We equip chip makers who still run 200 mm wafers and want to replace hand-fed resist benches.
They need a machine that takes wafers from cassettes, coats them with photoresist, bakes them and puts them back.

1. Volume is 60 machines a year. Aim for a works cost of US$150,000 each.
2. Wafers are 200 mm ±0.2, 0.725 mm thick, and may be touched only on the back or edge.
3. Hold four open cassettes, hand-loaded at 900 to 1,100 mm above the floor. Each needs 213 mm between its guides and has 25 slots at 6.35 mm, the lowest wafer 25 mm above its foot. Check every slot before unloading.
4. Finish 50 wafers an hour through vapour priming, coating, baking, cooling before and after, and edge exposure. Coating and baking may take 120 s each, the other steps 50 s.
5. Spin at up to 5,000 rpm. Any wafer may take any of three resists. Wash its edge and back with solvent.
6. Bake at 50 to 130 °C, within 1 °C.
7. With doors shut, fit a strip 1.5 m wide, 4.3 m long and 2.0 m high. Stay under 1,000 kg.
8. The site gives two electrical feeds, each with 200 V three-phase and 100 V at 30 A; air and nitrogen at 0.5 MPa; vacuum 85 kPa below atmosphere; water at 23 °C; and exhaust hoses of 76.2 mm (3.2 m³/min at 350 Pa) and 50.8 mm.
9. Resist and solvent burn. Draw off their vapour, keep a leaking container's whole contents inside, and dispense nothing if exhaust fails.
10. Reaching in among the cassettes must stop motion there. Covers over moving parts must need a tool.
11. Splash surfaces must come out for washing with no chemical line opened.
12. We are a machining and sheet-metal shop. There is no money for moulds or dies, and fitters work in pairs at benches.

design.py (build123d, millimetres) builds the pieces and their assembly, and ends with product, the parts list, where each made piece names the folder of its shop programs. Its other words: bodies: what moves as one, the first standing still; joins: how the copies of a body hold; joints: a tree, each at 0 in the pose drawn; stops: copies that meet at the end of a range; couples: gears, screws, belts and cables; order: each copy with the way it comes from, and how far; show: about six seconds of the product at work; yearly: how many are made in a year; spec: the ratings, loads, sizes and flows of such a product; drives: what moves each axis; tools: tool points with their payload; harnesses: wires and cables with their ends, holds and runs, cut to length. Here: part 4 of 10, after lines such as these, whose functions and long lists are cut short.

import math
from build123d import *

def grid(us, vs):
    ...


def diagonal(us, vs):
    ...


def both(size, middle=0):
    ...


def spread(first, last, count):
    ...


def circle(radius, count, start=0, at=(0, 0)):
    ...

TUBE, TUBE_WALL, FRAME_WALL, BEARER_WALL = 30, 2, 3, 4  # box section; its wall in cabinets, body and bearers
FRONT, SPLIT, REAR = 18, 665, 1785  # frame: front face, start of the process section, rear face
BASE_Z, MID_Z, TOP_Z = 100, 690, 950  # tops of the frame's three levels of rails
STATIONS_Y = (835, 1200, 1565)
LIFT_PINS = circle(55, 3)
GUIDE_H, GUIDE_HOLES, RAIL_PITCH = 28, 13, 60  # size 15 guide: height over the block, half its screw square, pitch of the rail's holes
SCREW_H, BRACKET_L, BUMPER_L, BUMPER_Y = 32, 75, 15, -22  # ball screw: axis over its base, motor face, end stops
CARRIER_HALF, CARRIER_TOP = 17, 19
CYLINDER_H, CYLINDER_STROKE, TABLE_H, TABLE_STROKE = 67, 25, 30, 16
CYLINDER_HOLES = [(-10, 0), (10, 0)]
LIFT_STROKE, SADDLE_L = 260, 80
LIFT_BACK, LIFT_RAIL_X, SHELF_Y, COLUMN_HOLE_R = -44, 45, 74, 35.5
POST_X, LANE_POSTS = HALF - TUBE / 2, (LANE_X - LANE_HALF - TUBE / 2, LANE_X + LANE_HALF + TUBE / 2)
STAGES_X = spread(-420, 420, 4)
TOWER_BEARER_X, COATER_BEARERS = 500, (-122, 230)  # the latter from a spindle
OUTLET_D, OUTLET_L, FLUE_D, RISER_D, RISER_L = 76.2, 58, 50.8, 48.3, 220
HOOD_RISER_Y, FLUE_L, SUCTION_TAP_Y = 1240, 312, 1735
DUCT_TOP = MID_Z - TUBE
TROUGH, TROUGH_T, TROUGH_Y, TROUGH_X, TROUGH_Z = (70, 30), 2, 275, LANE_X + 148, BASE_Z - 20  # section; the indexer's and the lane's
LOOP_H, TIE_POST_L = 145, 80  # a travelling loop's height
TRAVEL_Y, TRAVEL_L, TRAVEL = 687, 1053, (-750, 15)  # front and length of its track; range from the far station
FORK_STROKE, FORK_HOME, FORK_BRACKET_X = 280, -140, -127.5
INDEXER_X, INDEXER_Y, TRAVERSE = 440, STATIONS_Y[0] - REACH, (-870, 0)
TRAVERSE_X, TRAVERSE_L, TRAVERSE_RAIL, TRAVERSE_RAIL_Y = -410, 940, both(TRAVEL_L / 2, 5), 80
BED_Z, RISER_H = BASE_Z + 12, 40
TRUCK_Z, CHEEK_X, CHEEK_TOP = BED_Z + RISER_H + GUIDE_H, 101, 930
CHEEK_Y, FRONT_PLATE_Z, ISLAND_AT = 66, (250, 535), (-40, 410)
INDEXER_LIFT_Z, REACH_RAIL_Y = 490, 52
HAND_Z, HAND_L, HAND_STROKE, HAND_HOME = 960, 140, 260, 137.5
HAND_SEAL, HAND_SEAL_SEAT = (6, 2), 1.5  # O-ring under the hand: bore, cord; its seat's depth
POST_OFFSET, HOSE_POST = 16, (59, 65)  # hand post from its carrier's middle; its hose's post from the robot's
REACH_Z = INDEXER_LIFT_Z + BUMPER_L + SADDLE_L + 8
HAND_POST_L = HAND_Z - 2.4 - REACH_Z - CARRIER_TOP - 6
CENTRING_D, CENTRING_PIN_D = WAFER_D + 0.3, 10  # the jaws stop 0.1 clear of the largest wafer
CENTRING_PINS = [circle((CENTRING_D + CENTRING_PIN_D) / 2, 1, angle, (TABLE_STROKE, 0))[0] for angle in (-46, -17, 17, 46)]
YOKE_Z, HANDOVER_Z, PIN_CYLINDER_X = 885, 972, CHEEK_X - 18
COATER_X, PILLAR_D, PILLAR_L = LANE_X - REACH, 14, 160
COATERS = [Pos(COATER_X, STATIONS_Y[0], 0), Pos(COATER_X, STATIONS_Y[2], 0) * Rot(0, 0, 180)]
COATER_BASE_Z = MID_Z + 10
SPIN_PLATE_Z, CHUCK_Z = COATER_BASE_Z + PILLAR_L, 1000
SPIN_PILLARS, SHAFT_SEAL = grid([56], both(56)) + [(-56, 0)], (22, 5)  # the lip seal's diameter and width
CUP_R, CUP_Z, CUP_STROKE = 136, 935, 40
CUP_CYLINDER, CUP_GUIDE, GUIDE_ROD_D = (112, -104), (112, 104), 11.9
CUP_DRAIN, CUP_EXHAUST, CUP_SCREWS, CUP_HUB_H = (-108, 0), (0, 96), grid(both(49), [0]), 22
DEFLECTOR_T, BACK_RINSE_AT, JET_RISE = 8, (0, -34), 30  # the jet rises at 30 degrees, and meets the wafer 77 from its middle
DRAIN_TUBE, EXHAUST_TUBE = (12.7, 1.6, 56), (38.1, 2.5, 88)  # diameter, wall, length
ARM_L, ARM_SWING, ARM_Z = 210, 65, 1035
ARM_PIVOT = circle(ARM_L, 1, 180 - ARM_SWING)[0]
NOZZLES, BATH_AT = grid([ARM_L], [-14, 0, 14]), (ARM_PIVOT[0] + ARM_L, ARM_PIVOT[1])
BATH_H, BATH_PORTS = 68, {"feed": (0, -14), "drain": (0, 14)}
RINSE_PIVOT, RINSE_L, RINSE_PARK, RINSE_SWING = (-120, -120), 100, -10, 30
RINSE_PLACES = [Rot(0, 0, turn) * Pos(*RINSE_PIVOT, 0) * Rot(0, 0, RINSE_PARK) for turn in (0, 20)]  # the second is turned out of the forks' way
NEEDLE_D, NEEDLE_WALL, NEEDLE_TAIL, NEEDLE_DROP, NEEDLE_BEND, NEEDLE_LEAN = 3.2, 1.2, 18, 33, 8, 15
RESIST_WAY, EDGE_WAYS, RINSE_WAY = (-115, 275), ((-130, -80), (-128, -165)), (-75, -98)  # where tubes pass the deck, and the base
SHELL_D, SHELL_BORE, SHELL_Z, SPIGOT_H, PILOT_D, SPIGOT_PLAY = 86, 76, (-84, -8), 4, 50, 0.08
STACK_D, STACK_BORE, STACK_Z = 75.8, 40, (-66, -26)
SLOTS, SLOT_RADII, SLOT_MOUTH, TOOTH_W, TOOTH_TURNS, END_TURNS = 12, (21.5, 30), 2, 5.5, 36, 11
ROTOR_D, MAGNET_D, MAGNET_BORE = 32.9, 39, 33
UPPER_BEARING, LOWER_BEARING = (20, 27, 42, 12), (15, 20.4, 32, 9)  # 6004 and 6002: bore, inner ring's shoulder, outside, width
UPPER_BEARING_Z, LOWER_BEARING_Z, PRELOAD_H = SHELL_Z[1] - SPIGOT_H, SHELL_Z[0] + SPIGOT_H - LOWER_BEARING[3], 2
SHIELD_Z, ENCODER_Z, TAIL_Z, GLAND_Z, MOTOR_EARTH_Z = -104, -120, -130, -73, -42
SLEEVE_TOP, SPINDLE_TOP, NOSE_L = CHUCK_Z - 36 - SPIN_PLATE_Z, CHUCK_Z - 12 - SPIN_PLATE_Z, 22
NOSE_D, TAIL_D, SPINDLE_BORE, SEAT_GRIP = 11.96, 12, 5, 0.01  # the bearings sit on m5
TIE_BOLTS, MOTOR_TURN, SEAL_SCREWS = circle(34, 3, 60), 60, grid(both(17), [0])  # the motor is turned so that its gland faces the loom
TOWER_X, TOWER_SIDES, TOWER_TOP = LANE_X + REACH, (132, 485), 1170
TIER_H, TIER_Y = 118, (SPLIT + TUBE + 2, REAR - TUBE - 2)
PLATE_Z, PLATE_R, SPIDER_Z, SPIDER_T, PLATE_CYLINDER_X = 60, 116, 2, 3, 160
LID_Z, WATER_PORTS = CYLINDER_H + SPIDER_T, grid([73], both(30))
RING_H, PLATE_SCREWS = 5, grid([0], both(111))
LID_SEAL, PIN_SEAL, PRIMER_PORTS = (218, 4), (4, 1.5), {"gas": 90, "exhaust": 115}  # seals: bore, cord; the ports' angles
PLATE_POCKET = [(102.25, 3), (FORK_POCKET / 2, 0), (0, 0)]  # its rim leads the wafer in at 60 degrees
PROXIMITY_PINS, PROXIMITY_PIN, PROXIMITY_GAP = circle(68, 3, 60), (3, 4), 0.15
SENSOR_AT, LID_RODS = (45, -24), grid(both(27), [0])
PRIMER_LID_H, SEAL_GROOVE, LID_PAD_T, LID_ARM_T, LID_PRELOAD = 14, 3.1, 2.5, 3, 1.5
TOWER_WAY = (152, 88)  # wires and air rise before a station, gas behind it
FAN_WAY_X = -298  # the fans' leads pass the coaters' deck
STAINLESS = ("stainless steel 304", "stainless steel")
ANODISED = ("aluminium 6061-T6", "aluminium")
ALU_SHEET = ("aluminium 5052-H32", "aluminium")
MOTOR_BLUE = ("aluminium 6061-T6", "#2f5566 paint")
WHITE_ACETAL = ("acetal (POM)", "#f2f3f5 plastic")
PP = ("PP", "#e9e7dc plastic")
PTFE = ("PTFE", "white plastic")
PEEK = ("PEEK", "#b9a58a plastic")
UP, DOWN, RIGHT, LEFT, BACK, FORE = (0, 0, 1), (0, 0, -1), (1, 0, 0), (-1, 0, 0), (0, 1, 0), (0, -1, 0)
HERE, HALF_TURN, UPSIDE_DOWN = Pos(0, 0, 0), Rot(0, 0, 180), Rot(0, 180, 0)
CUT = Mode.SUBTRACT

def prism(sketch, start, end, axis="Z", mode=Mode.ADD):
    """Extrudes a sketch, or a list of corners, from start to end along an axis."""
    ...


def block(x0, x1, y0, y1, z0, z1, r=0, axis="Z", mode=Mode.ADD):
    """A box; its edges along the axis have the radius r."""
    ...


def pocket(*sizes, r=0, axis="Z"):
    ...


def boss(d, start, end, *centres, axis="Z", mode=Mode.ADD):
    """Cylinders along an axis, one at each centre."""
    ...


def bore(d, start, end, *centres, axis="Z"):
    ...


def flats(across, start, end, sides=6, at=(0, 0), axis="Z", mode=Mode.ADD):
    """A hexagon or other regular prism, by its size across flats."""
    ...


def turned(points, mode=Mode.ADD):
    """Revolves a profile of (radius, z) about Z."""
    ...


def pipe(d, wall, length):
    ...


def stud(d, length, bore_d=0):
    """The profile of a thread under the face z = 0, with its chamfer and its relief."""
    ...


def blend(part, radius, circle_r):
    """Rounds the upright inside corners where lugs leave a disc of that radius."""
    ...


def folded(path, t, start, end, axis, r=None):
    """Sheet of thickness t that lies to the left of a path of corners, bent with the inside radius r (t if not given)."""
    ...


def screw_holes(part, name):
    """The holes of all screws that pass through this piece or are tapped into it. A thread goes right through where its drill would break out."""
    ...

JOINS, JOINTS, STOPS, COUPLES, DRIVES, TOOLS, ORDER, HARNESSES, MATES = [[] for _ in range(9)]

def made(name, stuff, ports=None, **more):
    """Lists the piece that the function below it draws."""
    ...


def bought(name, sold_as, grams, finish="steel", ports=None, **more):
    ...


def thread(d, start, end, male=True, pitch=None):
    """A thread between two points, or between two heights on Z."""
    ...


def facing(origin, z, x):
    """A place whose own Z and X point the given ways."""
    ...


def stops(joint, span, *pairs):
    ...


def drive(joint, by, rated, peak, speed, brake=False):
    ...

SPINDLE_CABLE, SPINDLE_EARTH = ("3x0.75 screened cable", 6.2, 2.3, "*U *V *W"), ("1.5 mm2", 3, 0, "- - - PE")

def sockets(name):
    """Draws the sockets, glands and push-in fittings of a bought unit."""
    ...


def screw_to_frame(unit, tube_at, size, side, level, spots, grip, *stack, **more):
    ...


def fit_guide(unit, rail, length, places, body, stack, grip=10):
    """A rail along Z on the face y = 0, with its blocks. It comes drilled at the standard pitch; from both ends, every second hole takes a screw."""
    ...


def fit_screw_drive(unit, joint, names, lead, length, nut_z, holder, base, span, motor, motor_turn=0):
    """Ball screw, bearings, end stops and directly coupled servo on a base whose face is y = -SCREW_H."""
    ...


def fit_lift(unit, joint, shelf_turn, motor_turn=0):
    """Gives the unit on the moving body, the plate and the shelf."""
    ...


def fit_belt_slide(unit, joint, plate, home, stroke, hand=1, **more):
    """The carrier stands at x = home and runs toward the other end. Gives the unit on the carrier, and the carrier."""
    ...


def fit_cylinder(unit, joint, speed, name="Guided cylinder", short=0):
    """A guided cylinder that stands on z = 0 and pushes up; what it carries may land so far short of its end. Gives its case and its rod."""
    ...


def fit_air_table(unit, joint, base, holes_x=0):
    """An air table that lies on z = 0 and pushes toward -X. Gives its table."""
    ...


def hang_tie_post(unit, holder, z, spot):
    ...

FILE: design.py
@made("Hand post", ANODISED, threads=[thread(5, (15, 0, 24), (8, 0, 24), False)], ports={"vacuum": ("hose", (15, 0, 24), RIGHT)})
def make_hand_post():
    # Its bore leads the vacuum up from a port near its foot
    with BuildPart() as part:
        boss(30, 0, HAND_POST_L)
        bore(4, 20, HAND_POST_L)
        bore(HAND_SEAL[0] + 2 * HAND_SEAL[1], HAND_POST_L - HAND_SEAL_SEAT, HAND_POST_L)
        bore(5, 8, 15, (0, 24), axis="X")
        bore(3, 0, 8, (0, 24), axis="X")
        screw_holes(part, "Hand post")
    return part.part

@bought("Hand seal", "O-ring 6 x 2, FKM 75", 0.2, "black rubber", material="rubber FKM")
def make_hand_seal():
    with BuildPart() as part:
        Torus(sum(HAND_SEAL) / 2, HAND_SEAL[1] / 2)
    return part.part


@made("Hand", ("ceramic Al2O3", "white plastic"))
def make_hand():
    # Two fired tapes; a buried channel leads from the post to the suction recess. It is 2.4 thick for slots at 6.35
    with BuildPart() as part:
        with BuildSketch():
            with Locations((0, HAND_L / 2)):
                SlotCenterToCenter(HAND_L, 30, rotation=90)
        extrude(amount=-2.4)
        bore(20, -0.3, 0)
        bore(3, -1.6, 0)
        pocket(-1.5, 1.5, 0, HAND_L, -1.6, -0.8)
        bore(3, -2.4, -0.8, (0, HAND_L))
        screw_holes(part, "Hand")
    return part.part


@made("Centring plate", WHITE_ACETAL)
def make_centring_plate():
    # The right one; its notch clears the pins
    with BuildPart() as part:
        block(53, 140, -105, 105, 0, 8, r=2)
        bore(152, 0, 8)
        screw_holes(part, "Centring plate")
    return part.part


@made("Centring pin", PEEK, threads=[thread(5, -7, 0)])
def make_centring_pin():
    # Four on each plate close on the wafer's edge
    r = CENTRING_PIN_D / 2
    with BuildPart() as part:
        turned([*stud(5, 7), (r, 0), (r, 7), (r - 1, 8), (0, 8)])
    return part.part


@made("Pin yoke", ANODISED)
def make_pin_yoke():
    # Reaches round the hand post's path
    with BuildPart() as part:
        left, right = LIFT_PINS[1][0], LIFT_PINS[0][0]
        prism([(left - 7, 55), (left - 7, -162), (right + 7, -162), (right + 7, -26, 4), (PIN_CYLINDER_X + 10, -26), (PIN_CYLINDER_X + 10, 26), (right - 7, 26), (right - 7, -146, 6), (left + 7, -146, 6), (left + 7, 55)], 0, 6)
        screw_holes(part, "Pin yoke")
    return part.part


@made("Handover pin", PEEK, threads=[thread(3, -6, 0)])
def make_handover_pin():
    with BuildPart() as part:
        top = HANDOVER_Z - YOKE_Z - 6
        turned([*stud(3, 6), (2.5, 0), (2.5, top - 1), (1.5, top), (0, top)])
    return part.part


@made("Robot front plate", ALU_SHEET)
def make_robot_front_plate():
    # Braces the cheeks and carries the valves; its tongue takes the end of the travelling loop
    with BuildPart() as part:
        foot = TROUGH_Z + LOOP_H
        block(*both(CHEEK_X + 5), -CHEEK_Y - 3, -CHEEK_Y, *FRONT_PLATE_Z, r=5, axis="Y")
        pocket(-85, -20, -CHEEK_Y - 3, -CHEEK_Y, 270, 345, r=12, axis="Y")
        folded([(TROUGH_Y - INDEXER_Y - 32, foot - 3), (-CHEEK_Y, foot - 3), (-CHEEK_Y, FRONT_PLATE_Z[0])], 3, -15, 25, "X")
        screw_holes(part, "Robot front plate")
    return part.part


ISLAND_PORTS = {"air": ("hose 6", (-30, -20, 0), DOWN), "vacuum": ("hose 6", (-10, -20, 0), DOWN), "bus": ("Micro-Fit 2x2", (10, -20, 0), DOWN), "hand": ("hose 4", (38, -14, 50), UP)}
for k, x in enumerate(spread(-32, 16, 3), 1):
    ISLAND_PORTS |= {f"valve {k}": ("hose pair", (x, -14, 50), UP), f"reeds {k}": ("Micro-Fit 2x2", (x, -32, 50), UP)}


@bought("Valve island", "field bus valve island, 24 V 4 W: three 5/2 valves, a vacuum valve with pressure switch, six inputs", 420, "#c9ccd0 plastic", ISLAND_PORTS)
def make_valve_island():
    with BuildPart() as part:
        block(-46, 46, -42, 0, 0, 50, r=3)
        block(-56, 56, -2, 0, 15, 35, r=3, axis="Y")
        for x in spread(-20, 28, 3):
            pocket(*both(0.5, x), -42, -40, 0, 50)
        screw_holes(part, "Valve island")
        sockets("Valve island")
    return part.part


def fit_indexer(machine, frame):
    joint, bench = "indexer traverse", machine.aside("traverse", Pos(0, INDEXER_Y, 0))
    bench.joint(joint, "slide", (INDEXER_X, 0, TRUCK_Z), RIGHT, TRAVERSE)
    bed, blocks, start = bench.put("Traverse bed", (0, 0, BED_Z)), [], TRAVERSE_RAIL[0]
    nut_z = TRAVERSE_L - BUMPER_L
    holder, motor = fit_screw_drive(bench.at(facing((TRAVERSE_X, 0, BED_Z + SCREW_H), RIGHT, BACK)), joint, ("Traverse ball screw", "Fast ball nut"), 20, TRAVERSE_L, nut_z, ("Traverse nut block", (0, 0, nut_z)), bed, TRAVERSE, "Servo")
    drive(joint, motor, 180, 540, 600)  # 0.64 N m on a lead of 20; with a root of 12 and 900 free the screw may run at 2200 rpm, and top speed is 1800
    for y in both(TRAVERSE_RAIL_Y):
        seat = bench.at(facing((start, y, BED_Z + RISER_H), RIGHT, BACK))
        blocks += fit_guide(seat, "Travel rail", TRAVEL_L, both(55, INDEXER_X - 10 - start), joint, [seat.put("Traverse riser", way=BACK), bed], grip=10 + RISER_H)
    machine.fit(bench, [(0, 0, 20), (1300, 0, 0)])
    screw_to_frame(machine, frame, "cap 5x16", UP, BASE_Z, grid(both(POST_X), both(70, INDEXER_Y)), 12, bed)

    robot = machine.at(body=joint).aside("indexer robot", Pos(INDEXER_X, INDEXER_Y, 0))
    carriage, cheeks = robot.put("Traverse carriage", (0, 0, TRUCK_Z)), []
    for name, x in zip(("Lift cheek", "Pin cheek"), both(CHEEK_X)):
        cheeks.append(robot.put(name, (x, 0, TRUCK_Z + 12)))
        robot.screw("cap 5x20", DOWN, TRUCK_Z + 12, grid([x], both(50)), 7, carriage, cheeks[-1], sunk=5)
    lift = robot.aside("indexer lift", Pos(-REACH_RAIL_Y, 0, INDEXER_LIFT_Z) * Rot(0, 0, -90))
    rising, back, shelf = fit_lift(lift, "indexer lift", UPSIDE_DOWN, -90)
    top = BUMPER_L + SADDLE_L
    slide = rising.at(Pos(HAND_HOME + POST_OFFSET - HAND_L, REACH_RAIL_Y, top + 8))
    plate = slide.put("Reach plate")
    rising.screw("cap 4x20", DOWN, top, circle(COLUMN_HOLE_R, 4, at=(0, SHELF_Y))[::2], 12, shelf, plate)
    arm, carrier = fit_belt_slide(slide, "hand reach", plate, -HAND_HOME, HAND_STROKE, -1, after={"indexer lift": 60, joint: STAGES_X[-1] - INDEXER_X})
    hang_tie_post(slide, plate, -8, (126, 46))
    hose_post = robot.at(Pos(*HOSE_POST, REACH_Z), slide.body)  # holds the hand's hose over the belt
    hose_post.tap(plate, 3, 8, UP, 0, [(0, 0)])
    slide.put("Lid spacer", slide.place.inverse() * hose_post.place)
    arm = arm.at(Pos(-HAND_HOME, 0, CARRIER_TOP))
    stem = arm.aside("hand post")
    post, foot = stem.put("Hand post", (-POST_OFFSET, 0, 6)), stem.put("Hand post foot", Pos(0, 0, 6) * UPSIDE_DOWN, way=DOWN)
    stem.screw("cap 3x10", DOWN, 6, grid([-POST_OFFSET], both(9)), 2.5, foot, post, sunk=3.5)
    arm.fit(stem)
    arm.screw("cap 3x10", UP, 0, grid(both(FORK_BRACKET_X - FORK_HOME), [26]), 6, foot, carrier)
    robot.fit(lift, UP, 700)
    robot.screw("cap 5x20", LEFT, 5 - CHEEK_X, grid(both(31), [INDEXER_LIFT_Z + 30, INDEXER_LIFT_Z + 340]), 10, cheeks[0], back)

    pins = robot.at(Pos(PIN_CYLINDER_X, 0, YOKE_Z - CYLINDER_H) * Rot(0, 0, 90))
    case, rod = fit_cylinder(pins, "handover pins", 50)
    pins.screw("cap 4x16", FORE, -13, grid(both(11), [8]), 10, cheeks[1], case)
    yoke = robot.put("Pin yoke", (0, 0, YOKE_Z), on="handover pins", travel=100)
    pins.at(body="handover pins").screw("button 4x12", UP, CYLINDER_H, CYLINDER_HOLES, 6, yoke, rod)
    robot.tap(yoke, 3, 6, UP, YOKE_Z + 6, LIFT_PINS)
    robot.put("Handover pin", *[(x, y, YOKE_Z + 6) for x, y in LIFT_PINS], on="handover pins")
    for side, turn, wall in zip(("left", "right"), (HALF_TURN, HERE), cheeks):
        half, middle = robot.at(turn), CHEEK_X - 12
        table = fit_air_table(half.at(Pos(middle, 0, CHEEK_TOP)), f"{side} centring", wall, 12)
        jaw = half.at(Pos(0, 0, CHEEK_TOP + TABLE_H), f"{side} centring")
        plate = jaw.put("Centring plate")
        jaw.screw("cap 3x10", UP, 0, grid([middle + 8], both(12)), 4.5, plate, table, sunk=3.5)
        jaw.tap(plate, 5, 8, UP, 8, CENTRING_PINS)
        jaw.put("Centring pin", *[(x, y, 8) for x, y in CENTRING_PINS])
    arm = robot.at(Pos(0, 0, HAND_Z), "hand reach")
    arm.put("Hand seal", (0, HAND_L, -2.4 - HAND_SEAL_SEAT / 2))
    hand = arm.put("Hand")
    arm.screw("button 3x8", UP, -2.4, circle(10, 3, 90, (0, HAND_L)), 2.4, hand, post)
    TOOLS.append({"on": hand, "at": arm.point((0, 0, 0)), "payload_kg": 0.06})
    machine.fit(robot, [(0, 0, 20), (0, 25, 0), (0, 0, 900)])
    truck = machine.at(Pos(INDEXER_X, INDEXER_Y, TRUCK_Z), joint)
    for (y, x), guide in zip(grid(both(TRAVERSE_RAIL_Y), both(55, -10)), blocks):
        truck.screw("cap 4x16", UP, 0, diagonal(both(GUIDE_HOLES, x), both(GUIDE_HOLES, y)), 12, carriage, guide)
    truck.screw("cap 4x20", UP, 0, diagonal(both(10, TRAVERSE_X + nut_z - 22 - INDEXER_X), both(21)), 12, carriage, holder, travel=100)
    truck = machine.at(Pos(INDEXER_X, INDEXER_Y, 0), joint)
    bench, (x, z) = truck.aside("indexer valves"), ISLAND_AT
    plate = bench.put("Robot front plate")
    bench.screw("button 4x6", FORE, -CHEEK_Y - 3, grid(both(51, x), [z + 25]), 2, bench.put("Valve island", (x, -CHEEK_Y - 3, z), way=FORE), plate)
    truck.fit(bench, [(0, -5, 0), (0, 0, -20), (-300, 0, 0), (0, 0, 900)])
    for x, wall in zip(both(CHEEK_X), cheeks):
        truck.screw("button 4x12", FORE, -CHEEK_Y, grid([x], (FRONT_PLATE_Z[0] + 12, FRONT_PLATE_Z[1] - 30)), 3, plate, wall)


# ================================================================ Spin coaters

CUP_LIFT = "round air cylinder, bore 32, stroke 40, with reed switches"
ARM_MOTOR = "geared stepper motor 42 square, planetary 10:1, 1 N m, with home sensor"
RINSE_VANE = "rotary vane air actuator, size 10, with adjustable stops"


@made("Coater base", ANODISED)
def make_coater_base():
    # Lies on two bearers of the frame
    with BuildPart() as part:
        block(-138, 138, -135, 245, -10, 0, r=5)
        bore(70, -10, 0)
        bore(60, -10, 0, CUP_EXHAUST)
        bore(40, -10, 0, CUP_DRAIN)
        bore(24, -10, 0, RINSE_WAY)
        screw_holes(part, "Coater base")
    return part.part


def pillar(length):
    """With a cross hole for the bar that tightens it."""
    r = PILLAR_D / 2
    turned([*stud(6, 6), (r - 0.5, 0), (r, 0.5), (r, length - 0.5), (r - 0.5, length), (0, length)])
    bore(4, -r, r, (0, 25), axis="X")


@made("Spin pillar", STAINLESS, threads=[thread(6, -6, 0)])
def make_spin_pillar():
    with BuildPart() as part:
        pillar(PILLAR_L)
        screw_holes(part, "Spin pillar")
    return part.part


@made("Spin motor plate", ANODISED)
def make_spin_motor_plate():
    with BuildPart() as part:
        block(-66, 66, -66, 66, 0, 10, r=8)
        bore(PILOT_D, 0, 10)
        screw_holes(part, "Spin motor plate")
    return part.part


# ---- The spindle is the rotor of its own motor: 12 slots, 8 poles, 150 V at 6000 rpm, 0.95 N m at 2.3 A

@made("Spindle", ("stainless steel 420", "steel"))
def make_spindle(stock=0):
    # Hollow for the vacuum; a flat at its nose takes the chuck's set screw. stock: left on what is ground
    tail, lower, rotor, upper, nose = (d / 2 + stock for d in (TAIL_D, LOWER_BEARING[0] + SEAT_GRIP, ROTOR_D, UPPER_BEARING[0] + SEAT_GRIP, NOSE_D))
    low, high, neck, hole = LOWER_BEARING_Z + LOWER_BEARING[3], UPPER_BEARING_Z + UPPER_BEARING[3], SPINDLE_TOP - NOSE_L, SPINDLE_BORE / 2
    lead, root = 0.5 + stock, 0.5 if stock else 0  # the wheel takes the roots out after the quench
    with BuildPart() as part:
        turned([(hole, TAIL_Z), (tail - lead, TAIL_Z), (tail, TAIL_Z + lead), (tail, LOWER_BEARING_Z - 1), (lower - lead, LOWER_BEARING_Z - 1), (lower, LOWER_BEARING_Z - 1 + lead), (lower, low, root),
                (9.5, low), (9.5, STACK_Z[0], 1), (rotor - lead, STACK_Z[0]), (rotor, STACK_Z[0] + lead), (rotor, STACK_Z[1]), (12.5, STACK_Z[1], 1), (12.5, UPPER_BEARING_Z),
                (upper, UPPER_BEARING_Z, root), (upper, high + 1 - lead), (upper - lead, high + 1), (upper - lead, neck), (nose, neck, root), (nose, SPINDLE_TOP - lead), (nose - lead, SPINDLE_TOP), (hole, SPINDLE_TOP)])
        pocket(5.5, 7, -4, 4, SPINDLE_TOP - 10, SPINDLE_TOP)
    return part.part


@bought("Magnet ring", "NdFeB ring magnet 39 x 33 x 40, 8 poles, radial, epoxy-coated", 100, "#2a2b2e paint")
def make_magnet_ring():
    with BuildPart() as part:
        boss(MAGNET_D, *STACK_Z)
        bore(MAGNET_BORE, *STACK_Z)
    return part.part


def stator_slots():
    """The slots between teeth of even width."""
    with BuildSketch() as slots:
        Circle(SLOT_RADII[1])
        Circle(SLOT_RADII[0], mode=CUT)
        with PolarLocations(sum(SLOT_RADII) / 2, SLOTS):
            Rectangle(SLOT_RADII[0], TOOTH_W, mode=CUT)
    return slots.sketch


@made("Stator core", ("electrical steel M270-35A", "steel"))
def make_stator_core():
    # Bonded laminations; the tie bolts pass behind three teeth
    with BuildPart() as part:
        boss(STACK_D, *STACK_Z)
        bore(STACK_BORE, *STACK_Z)
        prism(stator_slots(), *STACK_Z, mode=CUT)
        with BuildSketch(mode=Mode.PRIVATE) as mouths:
            with PolarLocations(SLOT_RADII[0], SLOTS, 180 / SLOTS):
                Rectangle(5, SLOT_MOUTH)
        prism(mouths.sketch, *STACK_Z, mode=CUT)
        screw_holes(part, "Stator core")
    return part.part


@made("Stator winding", ("copper winding", "copper"), {"power": ("lead", (SLOT_RADII[1], 0, GLAND_Z), RIGHT)})
def make_stator_winding():
    # A coil round each tooth, three phases in star
    with BuildPart() as part:
        for z in (STACK_Z[0] - END_TURNS, STACK_Z[1]):
            boss(2 * SLOT_RADII[1], z, z + END_TURNS)
            bore(2 * SLOT_RADII[0], z, z + END_TURNS)
        ends = part.edges().filter_by(GeomType.CIRCLE).group_by(Axis.Z)
        fillet(ends[0] + ends[-1], 3)
        prism(stator_slots(), *STACK_Z)
    return part.part


@made("Motor shell", MOTOR_BLUE, threads=[thread(d, (SHELL_D / 2 - 1, 0, z), (SHELL_BORE / 2, 0, z), False, pitch) for d, pitch, z in ((12, 1.5, GLAND_Z), (5, 0.8, MOTOR_EARTH_Z))])
def make_motor_shell():
    # The gland and the earth screw seat on its flat, which is left bare
    with BuildPart() as part:
        boss(SHELL_D, *SHELL_Z)
        bore(SHELL_BORE, *SHELL_Z)
        pocket(SHELL_D / 2 - 1, SHELL_D, -15, 15, SHELL_Z[0], MOTOR_EARTH_Z + 8)
        bore(12, SLOT_RADII[1], SHELL_D, (0, GLAND_Z), axis="X")
        bore(5, SLOT_RADII[1], SHELL_D, (0, MOTOR_EARTH_Z), axis="X")
    return part.part


@made("Spindle sleeve", ANODISED)
def make_spindle_sleeve():
    # The motor's upper shield: it locates the fixed bearing, shields the spindle and carries the deflector
    spigot, pilot, seat, foot = (SHELL_BORE - SPIGOT_PLAY) / 2, (PILOT_D - SPIGOT_PLAY) / 2, UPPER_BEARING[2] / 2 - 0.01, UPPER_BEARING_Z
    with BuildPart() as part:
        turned([(seat + 0.5, foot), (spigot - 0.5, foot), (spigot, foot + 0.5), (spigot, SHELL_Z[1]), (SHELL_D / 2, SHELL_Z[1]), (SHELL_D / 2, 0), (pilot, 0), (pilot, 10), (24, 12),
                (24, SLEEVE_TOP - 0.5), (23.5, SLEEVE_TOP), (10.5, SLEEVE_TOP), (10.5, 1), (18, 1), (18, 0), (seat, 0), (seat, foot + 1)])
        screw_holes(part, "Spindle sleeve")
    return part.part


@made("End shield", MOTOR_BLUE)
def make_end_shield():
    # The floating bearing slides in it, on the preload spring
    spigot, seat, top, floor = (SHELL_BORE - SPIGOT_PLAY) / 2, LOWER_BEARING[2] / 2 + 0.01, SHELL_Z[0] + SPIGOT_H, LOWER_BEARING_Z - PRELOAD_H
    with BuildPart() as part:
        turned([(8, SHIELD_Z), (SHELL_D / 2 - 2, SHIELD_Z), (SHELL_D / 2, SHIELD_Z + 2), (SHELL_D / 2, SHELL_Z[0]), (spigot, SHELL_Z[0]), (spigot, top - 0.5), (spigot - 0.5, top),
                (seat + 0.5, top), (seat, top - 1), (seat, floor), (8, floor)])
        screw_holes(part, "End shield")
    return part.part


def bearing_ring(sizes, outer):
    inside, outside = sizes[outer:outer + 2]
    pipe(outside, (outside - inside) / 2, sizes[3])


@bought("Upper outer ring", "BEARING 6004", None)
def make_upper_outer_ring():
    with BuildPart() as part:
        bearing_ring(UPPER_BEARING, outer=True)
    return part.part


@bought("Upper inner ring", "BEARING 6004", None)
def make_upper_inner_ring():
    with BuildPart() as part:
        bearing_ring(UPPER_BEARING, outer=False)
    return part.part


@bought("Lower outer ring", "BEARING 6002", None)
def make_lower_outer_ring():
    with BuildPart() as part:
        bearing_ring(LOWER_BEARING, outer=True)
    return part.part


@bought("Lower inner ring", "BEARING 6002", None)
def make_lower_inner_ring():
    with BuildPart() as part:
        bearing_ring(LOWER_BEARING, outer=False)
    return part.part


@bought("Preload spring", "wave spring washer 31.4 x 26.5 x 0.35 for a bearing of 32, 60 N at 2 high", 0.6, "blackened steel", material="spring steel", flexible=True)
def make_preload_spring():
    # Its crests are drawn 0.2 into the ring that they press
    crest = PRELOAD_H + 0.2 - 0.35
    half = [(2, crest), (9, 0), (11, 0), (14.5, crest), (17, crest)]
    with BuildPart() as part:
        folded([(-x, z) for x, z in half[::-1]] + half, 0.35, -17, 17, "Y", r=2)
        boss(31.4, 0, 2 * PRELOAD_H, mode=Mode.INTERSECT)
        bore(26.5, 0, 2 * PRELOAD_H)
    return part.part


@bought("Motor gland", "GLAND M12", None, "nickel")
def make_motor_gland():
    with BuildPart() as part:
        turned([(0, -8), (6, -8), (6, 5.5), (8.4, 5.5), (8.4, 16), (6, 22), (0, 22)])
        flats(15, 0, 3.5)
        bore(SPINDLE_CABLE[1], -8, 22)
    return part.part


KIT_ENCODER = "optical absolute kit encoder, bore 12, 17 bits a turn, RS-485 serial, 10000 rpm, 5 V"


@bought("Encoder case", KIT_ENCODER, 45, "black plastic", ports={"encoder": ("gland", (28, 0, 8), RIGHT)})
def make_encoder_case():
    # Its read head forks over the disc's rim
    high = SHIELD_Z - ENCODER_Z
    with BuildPart() as part:
        turned([(7, 0), (28, 0), (28, high), (13.5, high), (13.5, 2), (7, 2)])
        block(-4, 4, 10, 14, 2, 9)
        pocket(-4, 4, 9, 13.2, 4.5, 6.5)
        screw_holes(part, "Encoder case")
        sockets("Encoder case")
    return part.part


@bought("Encoder disc", KIT_ENCODER, 5, "aluminium")
def make_encoder_disc():
    # Its hub is bonded on, in line with the poles
    with BuildPart() as part:
        turned([(0, 5), (12.7, 5), (12.7, 6), (9, 6), (9, 14), (0, 14)])
        bore(TAIL_D + 0.04, 5, 14)
    return part.part


@made("Vacuum seal", ANODISED, threads=[thread(5, (0, 24, -16), (0, 16, -16), False)], ports={"vacuum": ("hose", (0, 24, -16), BACK)})
def make_vacuum_seal():
    # Stands 1 off the spindle's tail; the lip seal in its mouth centres it. The vacuum enters by the M5 port
    seat, deep = SHAFT_SEAL[0] / 2, SHAFT_SEAL[1] + 0.5
    with BuildPart() as part:
        turned([(0, -22), (23, -22), (24, -21), (24, 0), (seat + 0.3, 0), (seat, -0.5), (seat, -deep), (7, -deep), (7, -18), (0, -18)])
        bore(5, 16, 24, (0, -16), axis="Y")
        bore(3, 0, 16, (0, -16), axis="Y")
        screw_holes(part, "Vacuum seal")
    return part.part


@bought("Shaft seal", "rotary shaft lip seal 12 x 22 x 5 for vacuum, FKM, greased, 10 m/s", 3, "#4a3426 rubber", material="rubber FKM")
def make_shaft_seal():
    # Its lip is drawn 0.2 into the shaft
    r, (outside, wide) = TAIL_D / 2, SHAFT_SEAL
    with BuildPart() as part:
        turned([(outside / 2 + 0.05, 0), (outside / 2 + 0.05, wide), (9.5, wide), (9.5, 1.2), (r + 1.4, 1.2), (r + 1.4, 4), (r + 0.4, 4), (r - 0.2, 3.2), (r - 0.2, 2.6), (r + 0.5, 1.2), (r + 0.5, 0)])
    return part.part


def fit_vacuum_seal(unit, word, z):
    bench = unit.aside(word + " vacuum seal", Pos(0, 0, z))
    housing = bench.put("Vacuum seal")
    bench.put("Shaft seal", (0, 0, -SHAFT_SEAL[1] - 0.5), press=housing)
    unit.fit(bench, DOWN)
    return housing


@made("Spin chuck", WHITE_ACETAL)
def make_spin_chuck():
    # Two rings and a cross of grooves spread the vacuum; the flange on its hub flings off what runs down, over the deflector's collar
    with BuildPart() as part:
        turned([(2, 0), (40, 0), (40, -5), (22, -10), (13, -10), (13, -19), (22, -19), (22, -21.5), (9.5, -21.5), (9.5, -32), (6.5, -32), (6, -31.5), (6, -12), (2, -12)])
        for radius in (18, 35):
            turned([(radius - 1, -0.8), (radius + 1, -0.8), (radius + 1, 0), (radius - 1, 0)], CUT)
        pocket(-35, 35, -1, 1, -0.8, 0)
        pocket(-1, 1, -35, 35, -0.8, 0)
        screw_holes(part, "Spin chuck")
    return part.part


@made("Deflector", PP)
def make_deflector():
    # Falls outward from a collar round the spindle; its skirt drips into the cup's trough, beyond the exhaust standpipe that it roofs
    with BuildPart() as part:
        turned([(10.5, 0), (100, 0), (118, -9), (118, -14), (121, -14), (121, -6), (101, 4), (42, DEFLECTOR_T), (14, DEFLECTOR_T), (14, 13.5), (10.5, 13.5)])
        bore(10, 0, DEFLECTOR_T, BACK_RINSE_AT)
        screw_holes(part, "Deflector")
    return part.part


JET = Plane((0, 0, 3), z_dir=(0, -math.cos(math.radians(JET_RISE)), math.sin(math.radians(JET_RISE))))


@made("Back rinse nozzle", PP, threads=[thread(6, -12, -6, False)], ports={"tail": ("hose", (0, 0, -12), DOWN)})
def make_back_rinse_nozzle():
    # Aims outward under the chuck's rim; the tube's compression fitting screws into its M6 port
    with BuildPart() as part:
        turned([(0, -12), (4.5, -12), (4.95, -11.5), (4.95, 0), (7, 0), (7, 2), (7 - 8 * math.tan(math.radians(JET_RISE)), 10), (0, 10)])
        bore(6, -12, -6)
        bore(2.5, -6, 4)
        add(Solid.make_cylinder(0.5, 8, JET), mode=CUT)
    return part.part


@made("Cup", PP)
def make_cup():
    # A ring trough, with a drain and an exhaust standpipe. Two screws in its hub, under the deflector, free it from above
    with BuildPart() as part:
        turned([(44, 0), (CUP_R, 0), (CUP_R, 46), (CUP_R - 5, 46), (CUP_R - 5, 39), (CUP_R - 8, 39), (CUP_R - 8, 6, 3), (54, 6, 3), (54, CUP_HUB_H), (44, CUP_HUB_H)])
        bore(DRAIN_TUBE[0], 0, 7, CUP_DRAIN)
        bore(EXHAUST_TUBE[0], 0, 7, CUP_EXHAUST)
        screw_holes(part, "Cup")
    return part.part


@made("Splash ring", PP)
def make_splash_ring():
    # Sits in the cup by a spigot, and lifts out for washing
    with BuildPart() as part:
        turned([(CUP_R - 5.2, -6), (CUP_R - 5.2, 0), (CUP_R, 0), (CUP_R, 16), (110, 37), (106, 37), (106, 35), (CUP_R - 8, 16), (CUP_R - 8, -6)])
    return part.part


@made("Drain spigot", PP, ports={"tail": ("hose", (0, 0, 0), DOWN)})
def make_drain_spigot():
    # Tube of 12.7, for the drain hose's compression union
    with BuildPart() as part:
        pipe(*DRAIN_TUBE)
    return part.part


@made("Exhaust spigot", PP)
def make_exhaust_spigot():
    # Tube of 38.1; it stands over the trough's floor, so that liquid stays out
    with BuildPart() as part:
        pipe(*EXHAUST_TUBE)
    return part.part


@made("Cup carrier", ANODISED)
def make_cup_carrier():
    with BuildPart() as part:
        boss(2 * CUP_R, -6, 0)
        for x, y in (CUP_CYLINDER, CUP_GUIDE):
            block(70, x + 12, y - 14, y + 14, -6, 0, r=5)
        blend(part, 6, CUP_R)
        pocket(-42, 42, -85, CUP_EXHAUST[1] + 23, -6, 0, r=38)
        bore(30, -6, 0, CUP_DRAIN)
        screw_holes(part, "Cup carrier")
    return part.part


@bought("Cup cylinder", CUP_LIFT, 520, "aluminium", ports={"air": ("hose pair", (0, 23, 35), BACK), "reeds": ("lead", (0, 24, 60), BACK)})
def make_cup_cylinder():
    with BuildPart() as part:
        turned([(0, 0), (24, 0), (24, 120), (17, 120), (17, 138), (13, 138), (13, 160), (6, 160), (6, 100), (16, 100), (16, 90 - CUP_STROKE), (0, 90 - CUP_STROKE)])
        screw_holes(part, "Cup cylinder")
        sockets("Cup cylinder")
    return part.part


@bought("Cup cylinder rod", CUP_LIFT, 170)
def make_cup_cylinder_rod():
    with BuildPart() as part:
        turned([(0, 90), (16, 90), (16, 100), (6, 100), (6, CUP_Z - 6 - COATER_BASE_Z), (0, CUP_Z - 6 - COATER_BASE_Z)])
        screw_holes(part, "Cup cylinder rod")
    return part.part


@made("Cup guide rod", STAINLESS)
def make_cup_guide_rod():
    # Keeps the cup from turning
    with BuildPart() as part:
        turned([(0, -110), (5, -110), (GUIDE_ROD_D / 2, -108), (GUIDE_ROD_D / 2, 0), (0, 0)])
        screw_holes(part, "Cup guide rod")
    return part.part


@made("Cup guide", WHITE_ACETAL)
def make_cup_guide():
    with BuildPart() as part:
        turned([(0, 0), (16, 0), (16, 169), (15, 170), (6, 170), (6, 70), (0, 70)])
        bore(3, 0, 16, (0, 76), axis="X")  # vent
        screw_holes(part, "Cup guide")
    return part.part


@made("Arm motor bracket", ANODISED)
def make_arm_motor_bracket():
    # Stands on the lift cylinder and hangs the swing motor beside it
    with BuildPart() as part:
        prism([(-62, 0), (-27, 0), (-27, 60, 6.5), (24, 60), (24, 68), (-35, 68), (-35, 6, 6.5), (-62, 6)], -24, 24, "Y")
        bore(22, 60, 68)
        screw_holes(part, "Arm motor bracket")
    return part.part


@bought("Arm motor", ARM_MOTOR, 560, "#1c1d20 paint", ports={"coils": ("lead", (0, -21, -66), FORE)})
def make_arm_motor():
    with BuildPart() as part:
        block(-21, 21, -21, 21, -75, 0, r=4)
        boss(22, 0, 2)
        bore(8, -15, 2)
        screw_holes(part, "Arm motor")
    return part.part


@bought("Arm motor shaft", ARM_MOTOR, 16)
def make_arm_motor_shaft():
    with BuildPart() as part:
        boss(8, -15, 28)
        pocket(3.5, 5, -4, 4, 12, 28)
    return part.part


@made("Arm shaft", STAINLESS)
def make_arm_shaft():
    with BuildPart() as part:
        top = ARM_Z - COATER_BASE_Z - CYLINDER_H - 60
        turned([(4, 10), (8, 10), (8, top), (0, top), (0, 28), (4, 28)])
        screw_holes(part, "Arm shaft")
    return part.part


@made("Nozzle arm", ANODISED)
def make_nozzle_arm():
    with BuildPart() as part:
        prism([(-14, -14, 6), (ARM_L - 30, -8, 10), (ARM_L - 12, -24, 3), (ARM_L + 10, -24, 3), (ARM_L + 10, 24, 3), (ARM_L - 12, 24, 3), (ARM_L - 30, 8, 10), (-14, 14, 6)], 0, 10)
        screw_holes(part, "Nozzle arm")
    return part.part


@made("Resist nozzle", PTFE, threads=[thread(10, -10, 0), thread(6, -10, -5, False)], ports={"tail": ("hose", (0, 0, -10), DOWN)})
def make_resist_nozzle():
    # Hangs tip down; the tube's compression fitting screws into the M6 port in its tail
    with BuildPart() as part:
        turned([(1.25, -5), (3, -5), *stud(10, 10, 6), (6, 0), (6, 12), (1.5, 28), (0.75, 28), (0.75, 12), (1.25, 12)])
    return part.part


@made("Nozzle bath", PTFE, {label: ("hose", (*spot, 0), DOWN) for label, spot in BATH_PORTS.items()}, threads=[thread(6, (*spot, 0), (*spot, 8), False) for spot in BATH_PORTS.values()])
def make_nozzle_bath():
    # Solvent wells up in its deep end, and runs over the step to the drain, with the purge shots; the parked tips hang 13 deep in its vapour
    with BuildPart() as part:
        block(-14, 14, -38, 38, 0, BATH_H, r=3)
        pocket(-9, 9, -23, 23, 44, BATH_H, r=5)
        pocket(-9, 9, -23, 6, 38, 44, r=5)
        bore(6, 0, 8, *BATH_PORTS.values())
        bore(4, 8, 44, *BATH_PORTS.values())
        screw_holes(part, "Nozzle bath")
    return part.part


@bought("Rinse actuator", RINSE_VANE, 45, "aluminium", ports={"air": ("hose pair", (0, 0, -32), DOWN)})
def make_rinse_actuator():
    with BuildPart() as part:
        boss(30, -32, 0)
        bore(6, -15, 0)
        screw_holes(part, "Rinse actuator")
        sockets("Rinse actuator")
    return part.part


@bought("Rinse actuator shaft", RINSE_VANE, 7)
def make_rinse_actuator_shaft():
    with BuildPart() as part:
        boss(6, -15, 18)
        pocket(2.5, 4, -3, 3, 6, 18)
    return part.part


@made("Rinse post", STAINLESS)
def make_rinse_post():
    with BuildPart() as part:
        turned([(3, 4), (7, 4), (7, 92), (0, 92), (0, 18), (3, 18)])
        bore(NEEDLE_D + 0.1, -7, 7, (0, 86), axis="X")
        screw_holes(part, "Rinse post")
    return part.part


@made("Rinse needle", STAINLESS, ports={"tail": ("hose", (-NEEDLE_TAIL, 0, 0), LEFT)})
def make_rinse_needle():
    # Capillary of 3.2, bore 0.8. Swung in, it leans outward 3.5 over the wafer, and washes the outer 2.5 of it
    with BuildPart() as part:
        with BuildLine(Plane.XZ):
            FilletPolyline((-NEEDLE_TAIL, 0), (RINSE_L, 0), (RINSE_L, -NEEDLE_DROP), radius=NEEDLE_BEND)
        with BuildSketch(Plane.YZ.offset(-NEEDLE_TAIL)):
            Circle(NEEDLE_D / 2)
            Circle(NEEDLE_D / 2 - NEEDLE_WALL, mode=CUT)
        sweep()
    return part.part


@made("Coater deck", STAINLESS)
def make_coater_deck():
    # Closes the bay round both cups
    with BuildPart() as part:
        half = (STATIONS_Y[2] - STATIONS_Y[0]) / 2
        block(-170, 170, SPLIT - STATIONS_Y[1], REAR - STATIONS_Y[1], 0, 2)
        for hand, rinse, way in zip((1, -1), RINSE_PLACES, EDGE_WAYS):
            bore(2 * CUP_R + 4, 0, 2, (0, -hand * half))
            ports = [(16, (BATH_AT[0] + u, BATH_AT[1] + v)) for u, v in BATH_PORTS.values()]
            for d, (x, y) in ((20, ARM_PIVOT), (20, RESIST_WAY), (10, tuple(rinse.position)[:2]), (10, way), *ports):
                bore(d, 0, 2, (hand * x, hand * (y - half)))
        bore(FLUE_D + 3, 0, 2, (0, HOOD_RISER_Y - STATIONS_Y[1]))
        bore(20, 0, 2, (FAN_WAY_X - COATER_X, 0))
        screw_holes(part, "Coater deck")
    return part.part


@bought("Tube grommet", "split grommet for a hole of 20 in sheet of 1.5 to 2, grips 12.5, FKM", 4, "black rubber", material="rubber FKM")
def make_tube_grommet():
    with BuildPart() as part:
        turned([(6.25, -4), (10, -4), (10.7, 0), (10, 0), (10, 2), (13, 2), (13, 5, 1), (6.25, 5)])
    return part.part


def fit_pillars(unit, name, floor, z, spots):
    unit.tap(floor, 6, 6, UP, z, spots)
    return unit.put(name, *[(x, y, z) for x, y in spots])


def fit_chuck(rotor, z):
    chuck = rotor.put("Spin chuck", (0, 0, z))
    rotor.screw("set 4x8", RIGHT, 13.5, [(0, z - 16.5)], 0, chuck)
    return chuck

def build_spindle(unit, joint):
    """The spring presses both bearings and the shaft up against the sleeve's shoulder, which sets the chuck's height. Gives the plate and the sleeve."""
    motor = unit.at(Rot(0, 0, MOTOR_TURN))
    rotor = unit.joint(joint, "hinge", (0, 0, 0), UP)
    sleeve = motor.put("Spindle sleeve")
    unit.put("Upper outer ring", (0, 0, UPPER_BEARING_Z), way=DOWN, press=sleeve)
    upper = rotor.put("Upper inner ring", (0, 0, UPPER_BEARING_Z), way=None)
    spindle = rotor.put("Spindle", way=DOWN, travel=150, press=upper)
    magnet = rotor.put("Magnet ring", way=DOWN, travel=110, glue=spindle)
    unit.put("Lower outer ring", (0, 0, LOWER_BEARING_Z), way=DOWN)
    rotor.put("Lower inner ring", (0, 0, LOWER_BEARING_Z), way=None, press=spindle)

    stator = motor.aside(joint + " stator")
    core = stator.put("Stator core")
    stator.put("Stator winding", way="wound", glue=core)
    shell = stator.put("Motor shell", way=DOWN, travel=90, glue=core)
    stator.put("Motor gland", facing((SHELL_D / 2 - 1, 0, GLAND_Z), RIGHT, BACK), way=RIGHT)
    stator.put("Earth stud", facing((SHELL_D / 2 - 1, 0, MOTOR_EARTH_Z), RIGHT, (0, 1, -1)), way=RIGHT)
    motor.fit(stator, DOWN, 130)
    end = motor.aside(joint + " end shield")
    shield = end.put("End shield")
    end.put("Preload spring", (0, 0, LOWER_BEARING_Z - PRELOAD_H))
    motor.fit(end, DOWN)
    plate = unit.put("Spin motor plate", travel=140)
    motor.screw("cap 4x100", UP, SHELL_Z[0] + SPIGOT_H, TIE_BOLTS, 10 - SHELL_Z[0] - SPIGOT_H, plate, sleeve, core, shield)

    case = unit.put("Encoder case", (0, 0, ENCODER_Z), way=DOWN)
    rotor.put("Encoder disc", (0, 0, ENCODER_Z), way=None, glue=spindle)
    seal = fit_vacuum_seal(unit, joint, ENCODER_Z)
    unit.screw("cap 4x45", DOWN, SHIELD_Z, SEAL_SCREWS, SHIELD_Z - ENCODER_Z + 22, seal, case, shield)
    drive(joint, (core, magnet), 0.95, 2.8, 36000)
    return plate, sleeve


def build_coater(unit, k):
    """Gives the base and the arm's shaft."""
    base = unit.put("Coater base", (0, 0, COATER_BASE_Z))
    pillars = fit_pillars(unit, "Spin pillar", base, COATER_BASE_Z, SPIN_PILLARS)
    head = unit.aside(f"spindle {k}", Pos(0, 0, SPIN_PLATE_Z))
    plate, sleeve = build_spindle(head, f"spindle {k}")
    unit.fit(head, UP, 170)
    for spot, under in zip(SPIN_PILLARS, pillars):
        unit.screw("cap 5x16", UP, SPIN_PLATE_Z, [spot], 6, plate, under, sunk=4)

    floor, joint = unit.at(Pos(0, 0, COATER_BASE_Z)), f"cup {k}"
    rising = floor.joint(joint, "slide", (*CUP_CYLINDER, 100), UP, (-CUP_STROKE, 0))
    cylinder = floor.put("Cup cylinder", (*CUP_CYLINDER, 0)), rising.put("Cup cylinder rod", (*CUP_CYLINDER, 0), way=None)
    guide = floor.put("Cup guide", (*CUP_GUIDE, 0))
    floor.screw("cap 5x16", DOWN, 0, grid(CUP_CYLINDER[:1], both(10, CUP_CYLINDER[1])), 4.5, base, cylinder[0], sunk=5.5)
    floor.screw("cap 5x16", DOWN, 0, [CUP_GUIDE], 4.5, base, guide, sunk=5.5)
    stops(joint, (-CUP_STROKE, 0), cylinder)
    drive(joint, cylinder, 320, 330, 80)
    rising = unit.at(Pos(0, 0, CUP_Z), joint)
    rod = rising.put("Cup guide rod", (*CUP_GUIDE, -6))
    bowl = rising.aside(joint)
    cup = bowl.put("Cup")
    bowl.put("Drain spigot", (*CUP_DRAIN, 6 - DRAIN_TUBE[2]), way=DOWN, weld=cup)  # hot-gas weld
    bowl.put("Exhaust spigot", (*CUP_EXHAUST, 18 - EXHAUST_TUBE[2]), way=DOWN, weld=cup)
    carrier = bowl.put("Cup carrier", way=DOWN)
    bowl.screw("cap 4x30", UP, 0, CUP_SCREWS, CUP_HUB_H, cup, carrier)
    rising.fit(bowl, UP, 120)
    for spot, top in zip((CUP_CYLINDER, CUP_GUIDE), (cylinder[1], rod)):
        rising.screw("cap 5x16", UP, -6, [spot], 6, carrier, top)
    unit.put("Riser collar", (*CUP_EXHAUST, DUCT_TOP + RISER_L), way=DOWN, travel=30, rests=f"Exhaust riser-{k}")
    under = unit.at(Pos(0, 0, CHUCK_Z - 36))
    bench = under.aside(f"deflector {k}")
    deflector = bench.put("Deflector")
    bench.put("Back rinse nozzle", (*BACK_RINSE_AT, DEFLECTOR_T), weld=deflector)  # hot-gas weld
    under.fit(bench)
    under.screw("cap 3x16", UP, 0, circle(18.5, 2), DEFLECTOR_T, deflector, sleeve)
    rotor = unit.at(body=f"spindle {k}")
    chuck = fit_chuck(rotor, CHUCK_Z)
    TOOLS.append({"on": chuck, "at": unit.point((0, 0, CHUCK_Z)), "payload_kg": 0.06})
    if k == 2:
        rotor.put("Wafer", (0, 0, CHUCK_Z), rests=chuck)
    rising.put("Splash ring", (0, 0, 46), rests=cup)

    pivot = floor.at(Pos(*ARM_PIVOT, 0))
    lift = pivot.at(Rot(0, 0, 180) * Pos(-48, 0, 0) * Rot(0, 0, 90))
    case, rod = fit_cylinder(lift, f"nozzle lift {k}", 50)
    lift.screw("cap 4x16", DOWN, 0, CYLINDER_HOLES, 10, base, case)
    rising = pivot.at(Pos(0, 0, CYLINDER_H + 60), f"nozzle lift {k}")
    swing = rising.aside(f"nozzle drive {k}")
    arm = swing.joint(f"nozzle swing {k}", "hinge", (0, 0, 0), DOWN, (0, ARM_SWING), after={rising.body: CYLINDER_STROKE})
    bracket = swing.put("Arm motor bracket", Pos(0, 0, -60) * HALF_TURN)
    motor = swing.put("Arm motor", way=DOWN), arm.put("Arm motor shaft", way=None)
    swing.screw("button 3x12", UP, 0, diagonal(both(15.5), both(15.5)), 8, bracket, motor[0])
    shaft = arm.put("Arm shaft")
    arm.screw("set 4x8", RIGHT, 11.5, [(0, 20)], 0, shaft)
    drive(arm.body, motor, 1, 1.5, 90)
    rising.fit(swing)
    lift.at(body=rising.body).screw("button 4x12", UP, CYLINDER_H, CYLINDER_HOLES, 6, bracket, rod)
    return base, shaft


def fit_coaters(machine, frame):
    places, shafts = COATERS, []
    for k, place in enumerate(places, 1):
        bench = machine.aside(f"coater {k}", place)
        base, shaft = build_coater(bench, k)
        shafts.append(shaft)
        machine.fit(bench, UP, 400)
        screw_to_frame(machine.at(place), frame, "cap 5x16", UP, MID_Z, grid(both(70), COATER_BEARERS), 10, base)
    top = machine.aside("coater deck", Pos(0, 0, TOP_Z))
    deck = top.put("Coater deck", (COATER_X, STATIONS_Y[1], 0))
    for k, place in enumerate(places, 1):
        park = top.at(place * Pos(*BATH_AT, 0))
        park.screw("button 4x12", DOWN, 2, grid([0], both(31)), 2, deck, park.put("Nozzle bath", (0, 0, 2)))
        top.at(place).put("Tube grommet", (*RESIST_WAY, 0), snap=deck)
        rinse = top.at(place * RINSE_PLACES[k - 1])
        arm = rinse.joint(f"edge rinse {k}", "hinge", (0, 0, 0), UP, (0, RINSE_SWING), after={f"cup {k}": -CUP_STROKE})  # the cup rises again round the needle
        vane = rinse.put("Rinse actuator", way=DOWN), arm.put("Rinse actuator shaft", way=None)
        rinse.screw("button 3x8", UP, 0, grid([0], both(11)), 2, deck, vane[0])
        post = arm.put("Rinse post")
        arm.screw("set 4x8", RIGHT, 10.5, [(0, 12)], 0, post)
        arm.put("Rinse needle", Pos(0, 0, 86) * Rot(-NEEDLE_LEAN, 0, 0), way=RIGHT, weld=post)
        drive(arm.body, vane, 0.1, 0.1, 90)
    top.put("Tube grommet", (FAN_WAY_X, STATIONS_Y[1], 0), snap=deck)
    machine.fit(top, UP, 150)
    screw_to_frame(machine, frame, "button 4x8", UP, TOP_Z, grid(both(149, COATER_X), both(230, STATIONS_Y[1])), 2, deck)
    for k, (place, shaft) in enumerate(zip(places, shafts), 1):
        arm = machine.at(place * Pos(*ARM_PIVOT, ARM_Z), f"nozzle swing {k}")
        bench = arm.aside(f"nozzle arm {k}")
        bar = bench.put("Nozzle arm")
        bench.tap(bar, 10, 10, DOWN, 0, NOZZLES)
        bench.put("Resist nozzle", *[Pos(x, y, 0) * UPSIDE_DOWN for x, y in NOZZLES], way=DOWN)
        arm.fit(bench)
        arm.screw("cap 3x16", UP, 0, grid(both(4), [0]), 10, bar, shaft)


# ================================================================ Thermal tower: edge exposure and two cool plates below, primer and two hot plates above

EXPOSURE_MOTOR = "hollow-shaft stepper motor 56 square, 0.3 N m, with index sensor"


def tower_plate(x0, x1):
    block(x0 - TOWER_X, x1 - TOWER_X, *[y - STATIONS_Y[1] for y in TIER_Y], -6, 0, r=3)
    bore(40, -6, 0, *[(TOWER_WAY[0], y - STATIONS_Y[1] + v) for y in STATIONS_Y for v in both(TOWER_WAY[1])])


@made("Tower pillar", STAINLESS, threads=[thread(6, -6, 0)])
def make_tower_pillar():
    with BuildPart() as part:
        pillar(TIER_H)
        screw_holes(part, "Tower pillar")
    return part.part


@made("Tower deck", ALU_SHEET)
def make_tower_deck():
    with BuildPart() as part:
        tower_plate(TOWER_SIDES[0], TOWER_BEARER_X + TUBE / 2)
        bore(39, -6, 0, (0, STATIONS_Y[0] - STATIONS_Y[1]))
        bore(16, -6, 0, *[(u, y - STATIONS_Y[1] + v) for y in STATIONS_Y[1:] for u, v in WATER_PORTS])
        screw_holes(part, "Tower deck")
    return part.part


@made("Tower shelf", ALU_SHEET)
def make_tower_shelf():
    with BuildPart() as part:
        tower_plate(LANE_POSTS[1] + TUBE / 2, TOWER_SIDES[1] - 5)
        bore(14, -6, 0, *[(PLATE_CYLINDER_X, y - STATIONS_Y[1] + v) for y in STATIONS_Y for v, _ in LID_RODS])
        screw_holes(part, "Tower shelf")
    return part.part


@made("Plate housing", ANODISED)
def make_plate_housing():
    # The plate sits on its ledge; the pin spider enters by the notch
    with BuildPart() as part:
        turned([(106, 0), (124, 0), (124, LID_Z - 1), (PLATE_R + 2, LID_Z - 1), (PLATE_R + 2, PLATE_Z - 20), (106, PLATE_Z - 20)])
        pocket(90, 130, -45, 45, -10, PLATE_Z - 26, r=9, axis="X")
        screw_holes(part, "Plate housing")
    return part.part


def proximity_seats():
    bore(PROXIMITY_PIN[0], PROXIMITY_GAP - PROXIMITY_PIN[1], 0, *PROXIMITY_PINS)


def thermal_plate():
    """Wafer pocket 200: its rim keeps the wafer within 0.5 of the middle. Three holes for the lift pins."""
    turned([(0, -20), (PLATE_R, -20), (PLATE_R, -6), (105, -6), (105, PLATE_POCKET[0][1]), *PLATE_POCKET])
    bore(5, -20, 0, *LIFT_PINS)
    proximity_seats()


@bought("Proximity pin", "alumina pin 3 x 4, ground 0.03 over, its end polished", 0.1, "white plastic", material="alumina")
def make_proximity_pin():
    # Three hold the wafer 0.15 clear of a plate
    r, high = PROXIMITY_PIN[0] / 2 + 0.015, PROXIMITY_PIN[1]
    with BuildPart() as part:
        turned([(0, -high), (r - 0.3, -high), (r, 0.5 - high), (r, -PROXIMITY_GAP), (0.5, 0), (0, 0)])
    return part.part


@bought("Plate sensor", "screw-in Pt100 sensor M4 x 12, class A, three wires, 250 C", 4, "stainless steel", {"sensor": ("lead", (0, 0, -6), DOWN)}, threads=[thread(4, 0, 12)])
def make_plate_sensor():
    # Passes through the heater without touching it; its tip lies 8 under the plate's face
    with BuildPart() as part:
        flats(7, -6, 0)
        boss(4, 0, 12)
    return part.part


@made("Hot plate", ANODISED)
def make_hot_plate():
    # Its rim lies on the insulating ring; its temperature sensor screws in from below
    with BuildPart() as part:
        thermal_plate()
        turned([(102, -20), (PLATE_R, -20), (PLATE_R, RING_H - 20), (102, RING_H - 20)], CUT)
        screw_holes(part, "Hot plate")
    return part.part


@made("Primer plate", ANODISED)
def make_primer_plate():
    # A hot plate that is the primer chamber's floor and wall: its rim holds the lid's seal, and each pin passes an O-ring
    rim, groove = LID_Z - PLATE_Z, (LID_SEAL[0] / 2, LID_SEAL[0] / 2 + 5)
    with BuildPart() as part:
        turned([(0, -20), (102, -20), (102, RING_H - 20), (PLATE_R, RING_H - 20), (PLATE_R, rim), (105, rim), (105, PLATE_POCKET[0][1]), *PLATE_POCKET])
        turned([(groove[0], rim - SEAL_GROOVE), (groove[1], rim - SEAL_GROOVE), (groove[1], rim), (groove[0], rim)], CUT)
        bore(4.5, -20, 0, *LIFT_PINS)
        bore(6.5, -20, -18, *LIFT_PINS)
        proximity_seats()
        screw_holes(part, "Primer plate")
    return part.part


@bought("Lid seal", "hollow O-ring 218 x 4, wall 0.5, soft silicone, 0.03 N a mm", 6, "#b5482f rubber", material="silicone")
def make_lid_seal():
    with BuildPart() as part:
        Torus(sum(LID_SEAL) / 2, LID_SEAL[1] / 2)
    return part.part


@bought("Pin seal", "O-ring 4 x 1.5, FFKM 70", 0.1, "black rubber", material="rubber FFKM")
def make_pin_seal():
    with BuildPart() as part:
        Torus(sum(PIN_SEAL) / 2 - 0.125, PIN_SEAL[1] / 2)
    return part.part


@made("Insulating ring", PTFE)
def make_insulating_ring():
    # The hot plate lies on its four pads only, with air between them
    with BuildPart() as part:
        turned([(104, 0), (PLATE_R + 1.5, 0), (PLATE_R + 1.5, 2), (104, 2)])
        boss(12, 2, RING_H, *circle(PLATE_SCREWS[1][1], 4))
        screw_holes(part, "Insulating ring")
    return part.part
